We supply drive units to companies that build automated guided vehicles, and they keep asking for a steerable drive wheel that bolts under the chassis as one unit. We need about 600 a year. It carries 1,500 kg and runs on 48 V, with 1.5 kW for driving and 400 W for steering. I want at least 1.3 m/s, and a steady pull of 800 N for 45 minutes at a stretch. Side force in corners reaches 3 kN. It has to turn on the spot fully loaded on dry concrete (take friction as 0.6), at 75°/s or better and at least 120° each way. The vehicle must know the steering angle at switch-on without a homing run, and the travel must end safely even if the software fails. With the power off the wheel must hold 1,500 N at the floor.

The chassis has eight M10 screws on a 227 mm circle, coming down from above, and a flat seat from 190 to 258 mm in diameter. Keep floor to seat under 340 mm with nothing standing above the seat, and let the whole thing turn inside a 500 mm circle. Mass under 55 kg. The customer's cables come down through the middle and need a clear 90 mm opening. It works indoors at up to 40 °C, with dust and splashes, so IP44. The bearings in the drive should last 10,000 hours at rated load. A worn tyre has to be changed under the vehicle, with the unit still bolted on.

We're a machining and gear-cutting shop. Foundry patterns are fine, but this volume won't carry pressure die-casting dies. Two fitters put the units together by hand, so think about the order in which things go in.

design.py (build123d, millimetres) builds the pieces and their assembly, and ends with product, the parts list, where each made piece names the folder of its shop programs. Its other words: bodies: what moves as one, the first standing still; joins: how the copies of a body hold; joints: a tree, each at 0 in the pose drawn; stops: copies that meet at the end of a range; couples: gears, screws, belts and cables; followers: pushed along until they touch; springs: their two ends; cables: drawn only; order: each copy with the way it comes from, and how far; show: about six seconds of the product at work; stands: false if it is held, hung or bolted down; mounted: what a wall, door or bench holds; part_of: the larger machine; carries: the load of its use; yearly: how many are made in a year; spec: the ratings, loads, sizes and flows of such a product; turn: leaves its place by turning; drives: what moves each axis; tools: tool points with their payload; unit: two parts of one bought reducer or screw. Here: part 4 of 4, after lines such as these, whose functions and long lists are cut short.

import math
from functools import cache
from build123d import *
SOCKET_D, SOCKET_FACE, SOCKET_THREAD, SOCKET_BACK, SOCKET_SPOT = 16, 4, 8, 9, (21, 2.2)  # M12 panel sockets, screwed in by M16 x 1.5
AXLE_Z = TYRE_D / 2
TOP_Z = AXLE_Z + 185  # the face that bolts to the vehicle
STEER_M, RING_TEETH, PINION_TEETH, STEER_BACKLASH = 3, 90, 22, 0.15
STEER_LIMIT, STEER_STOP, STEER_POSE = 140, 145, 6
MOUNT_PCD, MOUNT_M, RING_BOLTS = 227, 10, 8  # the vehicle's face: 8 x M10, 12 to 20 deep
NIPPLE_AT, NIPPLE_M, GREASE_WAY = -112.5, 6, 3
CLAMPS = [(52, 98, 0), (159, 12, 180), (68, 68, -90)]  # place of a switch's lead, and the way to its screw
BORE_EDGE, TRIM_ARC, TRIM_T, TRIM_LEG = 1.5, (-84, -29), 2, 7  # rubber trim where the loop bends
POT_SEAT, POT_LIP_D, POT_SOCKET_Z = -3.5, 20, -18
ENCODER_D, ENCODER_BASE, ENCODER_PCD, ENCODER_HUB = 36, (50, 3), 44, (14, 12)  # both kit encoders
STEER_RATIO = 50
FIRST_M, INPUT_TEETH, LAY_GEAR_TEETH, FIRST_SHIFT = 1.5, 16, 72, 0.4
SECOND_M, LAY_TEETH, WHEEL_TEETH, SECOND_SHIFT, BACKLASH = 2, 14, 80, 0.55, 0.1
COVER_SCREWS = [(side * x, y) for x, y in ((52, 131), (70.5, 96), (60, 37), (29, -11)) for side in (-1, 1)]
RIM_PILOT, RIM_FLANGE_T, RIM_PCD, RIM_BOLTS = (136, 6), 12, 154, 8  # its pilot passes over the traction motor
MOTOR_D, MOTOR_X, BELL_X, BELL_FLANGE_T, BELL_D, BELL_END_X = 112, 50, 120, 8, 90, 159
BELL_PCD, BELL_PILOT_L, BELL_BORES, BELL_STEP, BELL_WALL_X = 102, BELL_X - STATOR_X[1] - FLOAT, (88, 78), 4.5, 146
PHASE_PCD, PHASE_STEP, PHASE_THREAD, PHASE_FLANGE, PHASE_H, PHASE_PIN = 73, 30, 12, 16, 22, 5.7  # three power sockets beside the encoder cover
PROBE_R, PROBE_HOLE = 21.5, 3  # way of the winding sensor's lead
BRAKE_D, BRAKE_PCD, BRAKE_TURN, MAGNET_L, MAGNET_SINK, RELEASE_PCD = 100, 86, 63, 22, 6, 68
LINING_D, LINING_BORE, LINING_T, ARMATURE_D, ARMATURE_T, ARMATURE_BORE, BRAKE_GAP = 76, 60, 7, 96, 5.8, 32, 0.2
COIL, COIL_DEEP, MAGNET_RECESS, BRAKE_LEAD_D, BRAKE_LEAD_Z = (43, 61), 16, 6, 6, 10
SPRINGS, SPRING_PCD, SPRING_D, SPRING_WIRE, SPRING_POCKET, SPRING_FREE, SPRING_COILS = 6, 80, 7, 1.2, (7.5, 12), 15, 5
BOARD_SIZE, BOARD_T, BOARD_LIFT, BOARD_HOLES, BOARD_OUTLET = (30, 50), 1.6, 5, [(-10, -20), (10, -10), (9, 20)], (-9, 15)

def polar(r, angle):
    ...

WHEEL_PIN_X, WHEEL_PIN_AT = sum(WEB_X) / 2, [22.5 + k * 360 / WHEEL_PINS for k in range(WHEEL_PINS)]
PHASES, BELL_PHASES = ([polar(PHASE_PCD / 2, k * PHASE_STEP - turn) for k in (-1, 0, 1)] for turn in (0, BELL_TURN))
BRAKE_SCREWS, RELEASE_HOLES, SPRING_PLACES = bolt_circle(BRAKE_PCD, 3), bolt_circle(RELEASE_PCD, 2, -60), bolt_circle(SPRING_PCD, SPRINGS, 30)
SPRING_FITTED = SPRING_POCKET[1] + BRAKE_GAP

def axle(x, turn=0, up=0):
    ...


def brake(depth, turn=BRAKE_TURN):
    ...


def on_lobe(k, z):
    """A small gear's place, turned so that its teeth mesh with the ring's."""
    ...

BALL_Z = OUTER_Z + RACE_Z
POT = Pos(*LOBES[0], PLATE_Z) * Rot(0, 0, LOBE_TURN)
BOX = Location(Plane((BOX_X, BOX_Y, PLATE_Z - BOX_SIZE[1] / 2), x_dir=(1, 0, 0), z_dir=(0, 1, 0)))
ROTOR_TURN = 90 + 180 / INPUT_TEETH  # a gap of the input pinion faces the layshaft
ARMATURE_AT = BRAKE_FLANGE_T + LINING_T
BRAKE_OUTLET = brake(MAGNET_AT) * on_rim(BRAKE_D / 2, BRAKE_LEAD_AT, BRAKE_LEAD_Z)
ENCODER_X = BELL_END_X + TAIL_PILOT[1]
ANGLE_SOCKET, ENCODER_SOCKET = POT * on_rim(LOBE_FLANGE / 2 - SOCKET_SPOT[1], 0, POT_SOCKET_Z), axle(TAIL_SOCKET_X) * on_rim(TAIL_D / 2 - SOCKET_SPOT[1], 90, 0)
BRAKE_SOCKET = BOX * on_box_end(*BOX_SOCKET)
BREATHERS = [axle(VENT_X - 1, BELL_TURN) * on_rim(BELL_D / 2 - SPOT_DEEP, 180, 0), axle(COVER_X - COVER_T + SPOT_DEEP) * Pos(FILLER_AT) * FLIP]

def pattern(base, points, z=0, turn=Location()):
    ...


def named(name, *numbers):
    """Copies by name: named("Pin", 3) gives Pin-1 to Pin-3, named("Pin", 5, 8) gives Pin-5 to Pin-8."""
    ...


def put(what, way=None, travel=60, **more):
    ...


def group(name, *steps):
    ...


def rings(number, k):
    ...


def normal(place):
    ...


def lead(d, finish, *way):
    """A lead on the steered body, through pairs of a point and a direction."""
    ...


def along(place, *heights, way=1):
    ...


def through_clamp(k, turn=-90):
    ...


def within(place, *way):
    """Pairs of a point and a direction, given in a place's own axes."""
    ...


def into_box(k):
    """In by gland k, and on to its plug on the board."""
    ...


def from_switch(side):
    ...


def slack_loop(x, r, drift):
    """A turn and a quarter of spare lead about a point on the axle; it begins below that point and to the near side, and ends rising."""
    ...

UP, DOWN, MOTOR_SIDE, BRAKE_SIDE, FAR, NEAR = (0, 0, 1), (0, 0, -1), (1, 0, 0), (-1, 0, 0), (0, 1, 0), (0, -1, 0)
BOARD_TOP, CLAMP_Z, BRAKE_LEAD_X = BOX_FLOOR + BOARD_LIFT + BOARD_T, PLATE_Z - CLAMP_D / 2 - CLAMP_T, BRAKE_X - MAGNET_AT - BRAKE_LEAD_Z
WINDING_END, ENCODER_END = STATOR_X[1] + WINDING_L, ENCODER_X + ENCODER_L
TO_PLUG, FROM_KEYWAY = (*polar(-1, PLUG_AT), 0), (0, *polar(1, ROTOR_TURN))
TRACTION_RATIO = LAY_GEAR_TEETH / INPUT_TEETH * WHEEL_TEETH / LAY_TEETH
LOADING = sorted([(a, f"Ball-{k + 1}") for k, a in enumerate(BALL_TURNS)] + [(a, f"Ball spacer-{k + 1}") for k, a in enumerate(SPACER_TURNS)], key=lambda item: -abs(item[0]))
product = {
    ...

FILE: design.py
    "couples": [
        {"follows": "layshaft", "drive": "traction", "ratio": WHEEL_TEETH / LAY_TEETH, "between": ["Layshaft-1", "Ring gear-1"]},
        {"follows": "traction rotor", "drive": "layshaft", "ratio": -LAY_GEAR_TEETH / INPUT_TEETH, "between": ["Input shaft-1", "Layshaft gear-1"]},
        {"follows": "pinion", "drive": "steering", "ratio": RING_TEETH / PINION_TEETH, "between": ["Steering pinion-1", "Outer ring-1"]},
        {"follows": "feedback", "drive": "steering", "ratio": RING_TEETH / PINION_TEETH, "between": ["Feedback gear-1", "Outer ring-1"]},
        {"follows": "steering rotor", "drive": "pinion", "ratio": STEER_RATIO, "between": ["Reducer input-1", "Reducer output-1"], "unit": True},
    ],
    "springs": [{"copy": f"Brake spring-{k + 1}", "from": ["steered", list((place * Pos(0, 0, SPRING_FITTED)).position)], "to": ["armature", list(place.position)]}
                for k, place in enumerate(pattern(brake(ARMATURE_AT + ARMATURE_T), SPRING_PLACES))],
    "drives": [
        {"joint": "steering", "by": ["Steering motor-1", "Steering rotor-1"], "rated": 205, "peak": 420, "speed": round(3000 * 6 / STEER_RATIO * PINION_TEETH / RING_TEETH), "brake": False},
        {"joint": "traction", "by": ["Stator stack-1", "Magnet rotor-1"], "rated": 112, "peak": 280, "speed": round(3000 * 6 / TRACTION_RATIO), "brake": True},
    ],
    "tools": [{"on": "Outer ring-1", "at": [0, 0, TOP_Z], "payload_kg": 1500}],
    "carries": [{"on": ["Tyre-1"], "newtons": 15000, "way": UP}],
    # Supply, from the vehicle. Its loop hangs down the ring's bore, where it twists, bends over the edge trim, lies on the guard and is gripped in the saddle;
    # from there each cable plugs into the part that it feeds, all of them from the motor's side.
    #   48 V battery, fuse and contactor -> traction drive, 35 A from the battery, 39 A a phase (98 A peak) -> 3 x 10 mm2 -> three traction sockets of 120 A -> stator
    #   48 V, the same contactor -> steering drive, 9.9 A (held to 20 A peak for the reducer's sake) -> 4 x 2.5 mm2 -> steering socket of 30 A -> steering motor
    #   48 V brake output of the traction drive, 0.52 A -> brake socket -> junction board (suppressor) -> brake coil
    #   48 V, 0.02 A -> brake socket -> junction board (fuse) -> both limit switches, each to the steering drive's input for its direction
    #   24 V, 0.05 A and CAN -> angle socket -> angle encoder
    #   5 V, 0.2 A from each drive -> signal socket -> steering motor's encoder; encoder socket -> traction motor's encoder
    #   PT1000 in the stator's winding -> encoder socket -> traction drive, which lowers the current from 130 deg C and trips at 145
    #   The vehicle's stop button opens the contactor: both motors lose their torque and the brake closes.
    "cables": [
        *(lead(5, colour, *within(axle(0), ((*polar(PHASE_PCD / 2 - 1, k * PHASE_STEP), WINDING_END), UP), ((*at, BELL_END_X - SOCKET_THREAD), UP)))
          for k, colour, at in zip((-1, 0, 1), ("red rubber", "yellow rubber", "blue rubber"), PHASES)),
        lead(2, "white rubber", ((WINDING_END, -33, AXLE_Z), MOTOR_SIDE), *(((x, -PROBE_R, AXLE_Z), MOTOR_SIDE) for x in (BELL_WALL_X - 1, ENCODER_X + 1)),
             ((ENCODER_END, -19.5, AXLE_Z), MOTOR_SIDE), ((ENCODER_END + 7, -13.5, AXLE_Z + 3.5), (0, 12, 7)), ((ENCODER_END, -7.5, AXLE_Z + 7), BRAKE_SIDE)),
        lead(3, "grey rubber", ((ENCODER_END, -6, AXLE_Z - 10), MOTOR_SIDE), *slack_loop(193, 10, 5), *along(ENCODER_SOCKET, -SOCKET_BACK)),
        lead(3, "grey rubber", *along(ANGLE_SOCKET, -SOCKET_BACK, way=-1),
             *within(POT, *(((*polar(r, a), POT_SOCKET_Z), polar(1, a + turn)) for r, a, turn in ((20, 19, 90), (25, 90, 85), (27, 153, 90), (ENCODER_D / 2, 180, 165))))),
        lead(4, "black rubber", *from_switch(1), ((155, 73, 249), BRAKE_SIDE), *(((x, 74, CLAMP_Z), BRAKE_SIDE) for x in (122, 68)), *through_clamp(0, 90), ((52, 122, 241), DOWN),
             ((36, 122, 225), BRAKE_SIDE), *into_box(0)),
        lead(4, "black rubber", *from_switch(-1), ((167, -58, 249), FAR), *through_clamp(1), ((159, 52, CLAMP_Z), FAR), ((143, 68, CLAMP_Z), BRAKE_SIDE), *through_clamp(2),
             ((41, 84, 255), (0, 1, -0.6)), ((40, 107, 245), FAR), *into_box(1)),
        lead(4, "blue rubber", *along(BRAKE_OUTLET, (COIL[1] - BRAKE_D) / 2, 2.5), ((BRAKE_LEAD_X + 20, 70, AXLE_Z), MOTOR_SIDE), ((-62, 86, AXLE_Z + 35), UP),
             ((-82, 104, 188), (-1, 0.8, 0.7)), ((-100, 120, 210), UP), *into_box(2)),
        lead(3, "grey rubber", *along(BRAKE_SOCKET, -SOCKET_BACK, way=-1), *within(BOX, ((12, 20, BOARD_TOP + 12), (-0.3, 0, 1)), ((1, 18, BOARD_TOP + 20), (-1, -0.2, 0)),
             *(((*BOARD_OUTLET, BOARD_TOP + z), DOWN) for z in (10, 0)))),
    ],
    # A new tyre goes on under the vehicle: the plugs are pulled, the steering drive's four screws come out from below, it is lowered by 20, swung outward and dropped out
    # with its pinion, and the rim slides over the traction motor. The motor comes off whole by its four screws.
    "order": [
        put("Gear housing-1"), put("Layshaft seal-1", BRAKE_SIDE), put(named("Cover dowel", 2), BRAKE_SIDE), put(named("Plate dowel", 2), UP),
        put("Grease nipple-2", BRAKE_SIDE), put("Drain ring-1", DOWN, 80), put("Drain plug-1", DOWN, 80),
        group("spindle", put("Wheel spindle-1"), put("Spindle seal-1", BRAKE_SIDE), put("Motor dowel-1", MOTOR_SIDE)),
        put("@spindle", MOTOR_SIDE), put(named("Spindle screw", 6), MOTOR_SIDE, 90),
        group("input", put("Input shaft-1"), put(rings(6004, 1), MOTOR_SIDE), put("Shaft key-1", FROM_KEYWAY)), put("@input", BRAKE_SIDE, 110),
        put(rings("NJ205", 1), BRAKE_SIDE),  # a sleeve backs its inner ring while the layshaft is pressed in, through the greased seal
        put("Layshaft-1", MOTOR_SIDE, 140), put("Gear key-1", path=[[0, 0, 8], [-50, 0, 0]]), put("Layshaft gear-1", BRAKE_SIDE), put(rings(6004, 2), BRAKE_SIDE), put("Layshaft circlip-1", BRAKE_SIDE),
        put(rings(6003, 1), BRAKE_SIDE, 80), put("Coupling hub-1", MOTOR_SIDE, 90),  # the input shaft is backed at its other end for each
        put("Cover gasket-1", BRAKE_SIDE, 80),
        group("cover", put("Housing cover-1"), put("Cover seal-1", MOTOR_SIDE)), put("@cover", BRAKE_SIDE, 80), put(named("Cover screw", len(COVER_SCREWS)), BRAKE_SIDE, 80),
        put(named("Release screw", 2), BRAKE_SIDE, 80), put("Breather-2", BRAKE_SIDE),  # the grease goes in before the breather
        put("V-ring-1", MOTOR_SIDE, 100),
        group("hub", put("Wheel hub-1"), put("Ring gear-1", BRAKE_SIDE), *(put(f"Ring gear pin-{k + 1}", (0, *polar(1, 90 + a)), 30) for k, a in enumerate(WHEEL_PIN_AT)),
              put(rings(32912, 1), BRAKE_SIDE), put(rings(32912, 2), MOTOR_SIDE), put("Hub seal-1", MOTOR_SIDE)),  # the pins' holes are reamed with the gear on
        put("@hub", MOTOR_SIDE, 100), put("Bearing shim-1", MOTOR_SIDE), put("Motor flange-1", MOTOR_SIDE), put(named("Nose screw", 6), MOTOR_SIDE),
        put("Brake flange-1", BRAKE_SIDE), put(named("Flange screw", 4), BRAKE_SIDE), put("Brake key-1", path=[[0, *polar(8, ROTOR_TURN)], [-40, 0, 0]]), put("Brake hub-1", BRAKE_SIDE), put("Brake circlip-1", BRAKE_SIDE),
        put("Brake rotor-1", BRAKE_SIDE), put("Brake armature-1", BRAKE_SIDE), put(named("Brake sleeve", 3), BRAKE_SIDE),
        group("magnet", put("Brake magnet-1"), put("Brake grommet-1", normal(BRAKE_OUTLET)), put("Brake coil-1", MOTOR_SIDE), put(named("Brake spring", SPRINGS), MOTOR_SIDE)),
        put("@magnet", BRAKE_SIDE), put(named("Brake screw", 3), BRAKE_SIDE), put(named("Blanking screw", 2), BRAKE_SIDE), put("Dust ring-1", BRAKE_SIDE),
        group("box", put("Terminal box-1"), put("Brake socket-1", MOTOR_SIDE), put(named("Cable gland", 2), MOTOR_SIDE), put("Cable gland-3", BRAKE_SIDE),
              put(named("Board spacer", 3), FAR), put("Junction board-1", FAR), put(named("Board screw", 3), FAR)),
        group("sensor", put("Sensor housing-1"), put(rings(6901, 1), UP), put(rings(6901, 2), UP), put("Sensor bore circlip-1", UP), put("Feedback shaft-1", UP), put("Feedback circlip-1", DOWN),
              put(["Angle encoder-1", "Angle encoder hub-1"], DOWN), put(named("Encoder screw", 2), DOWN), put("Set screw-1", normal(ANGLE_SOCKET)), put("Angle socket-1", normal(ANGLE_SOCKET)),
              put("Sensor lid-1", DOWN), put(named("Sensor lid screw", 4), DOWN), put("Feedback key-1", list(on_lobe(0, 0).x_axis.direction))),
        group("plate", put("Main plate-1"), put(named("Ring dowel", 2) + named("Stop pin", 2), UP), put("Edge trim-1", (*polar(-1, sum(TRIM_ARC) / 2), 0), 30),
              put(named("Guard spacer", 3), DOWN), put("Cable guard-1", DOWN), put(named("Guard screw", 3), DOWN), put(["Saddle band-1", "Saddle liner-1"], DOWN), put("Saddle screw-1", DOWN),
              put(named("Cable clamp", len(CLAMPS)), DOWN), put(named("Clamp screw", len(CLAMPS)), DOWN),
              put("@sensor", DOWN, 90), put(named("Lobe screw", 4), UP), put("@box", DOWN, 90), put(named("Box screw", 2), UP)),
        put("@plate", UP, 150), put(named("Plate screw", 4), UP),
        group("slewing ring", put("Inner ring-1"), put("Outer ring-1", UP),
              *(put(name, TO_PLUG, 45, **({"turn": {"at": [0, 0, BALL_Z], "axis": UP, "angle": -a}} if a else {})) for a, name in LOADING),
              put("Loading plug-1", TO_PLUG, 45), put("Plug pin-1", DOWN),  # the pin's hole is reamed with the plug in place
              put("Grease nipple-1", (*polar(-1, NIPPLE_AT), 0), 30),
              put("Upper lip seal-1", in_place="wound"), put("Lower lip seal-1", in_place="wound"),  # each strip is pushed into its groove and its ends are butted
              put("Limit target-1", DOWN), put(named("Target screw", 2), DOWN)),
        put("@slewing ring", UP), put(named("Ring screw", RING_BOLTS), UP),
        put("Feedback gear-1", UP), put("Retaining disc-1", UP), put("Retaining screw-1", UP),
        *(put([f"Limit switch-{k}", f"Switch lever-{k}"], UP) for k in (1, 2)), put(named("Switch bracket", 2), UP), put(named("Switch screw", 4), UP),
        put("Lid gasket-1", FAR), put("Terminal lid-1", FAR), put(named("Lid screw", 4), FAR),
        group("tyre", put("Wheel rim-1"), put("Tyre-1", in_place="poured")), put("@tyre", MOTOR_SIDE, 260), put(named("Wheel screw", RIM_BOLTS), MOTOR_SIDE, 200),
        group("servo", put(["Steering motor-1", "Steering rotor-1"]), put("Shaft key-3", MOTOR_SIDE), put(["Steering socket-1", "Signal socket-1"], MOTOR_SIDE)),

        group("steering drive", put(["Reducer case-1", "Reducer adapter-1", "Reducer input-1", "Reducer output-1"]), put("Pinion key-1", list(on_lobe(1, 0).x_axis.direction)),
              put("Steering pinion-1", UP), put("Retaining disc-2", UP), put("Retaining screw-2", UP), put("@servo", NEAR), put(named("Servo screw", 4), NEAR, 130)),
        put("@steering drive", path=[[0, 0, -90], [150, 0, 0]]), put(named("Drive screw", 4), DOWN, 90),
        # The rotor goes into the stator on the bench, between the centres of a press that guides it against its magnets' pull.
        group("rotor", put("Motor shaft-1"), put("Rotor key-1", FROM_KEYWAY), put("Magnet rotor-1", MOTOR_SIDE, 130), put(rings(6003, 2), BRAKE_SIDE, 80), put(rings(6003, 3), MOTOR_SIDE), put("Shaft key-2", FROM_KEYWAY)),
        group("bell", put("End bell-1"), put("Bell O-ring-1", BRAKE_SIDE), put("Bell shim-1", BRAKE_SIDE), put("Wave washer-1", BRAKE_SIDE), put("Breather-1", normal(BREATHERS[0]))),
        group("motor", put("Motor housing-1"), put(["Stator stack-1", "Stator windings-1"], MOTOR_SIDE, 90), put("Stator pin-1", FAR), put("@rotor", MOTOR_SIDE, 150),
              put("@bell", MOTOR_SIDE, 80), put(named("Bell screw", 4), MOTOR_SIDE, 80), put("Coupling hub-2", BRAKE_SIDE), put("Coupling spider-1", BRAKE_SIDE),
              put(["Motor encoder-1", "Motor encoder hub-1"], MOTOR_SIDE), put(named("Encoder screw", 3, 4), MOTOR_SIDE, 70), put("Set screw-2", FAR), put(named("Traction socket", 3), MOTOR_SIDE),
              put("Encoder cover-1", MOTOR_SIDE, 70), put(named("Tail screw", 3), MOTOR_SIDE, 70), put("Encoder socket-1", UP)),
        put("@motor", MOTOR_SIDE, 220), put(named("Motor screw", 4), MOTOR_SIDE, 180),
    ],
    "show": [
        {"move": {"brake": BRAKE_GAP}, "seconds": 0.2},
        {"move": {"traction": 360}, "seconds": 0.9, "steady": True},
        {"move": {"steering": 75 - STEER_POSE, "traction": 600}, "seconds": 1.2},
        {"move": {"steering": -75 - STEER_POSE, "traction": 1080}, "seconds": 2.6},
        {"move": {"steering": 0, "traction": 1440}, "seconds": 1.4},
        {"move": {"brake": 0}, "seconds": 0.2},
    ],
    "spec": {
        "grams": 46000,
        "size": [None, None, TOP_Z], "volts": 48, "watts": 1900, "ip": 44,
        "mates": [["Outer ring-1", f"PCD {MOUNT_PCD}"]],
        "loads": [{"joint": "traction", "newton_metres": 112}, {"joint": "steering", "newton_metres": 200}],  # the loaded tyre, scrubbed round on the spot at a friction of 0.6
    },
}
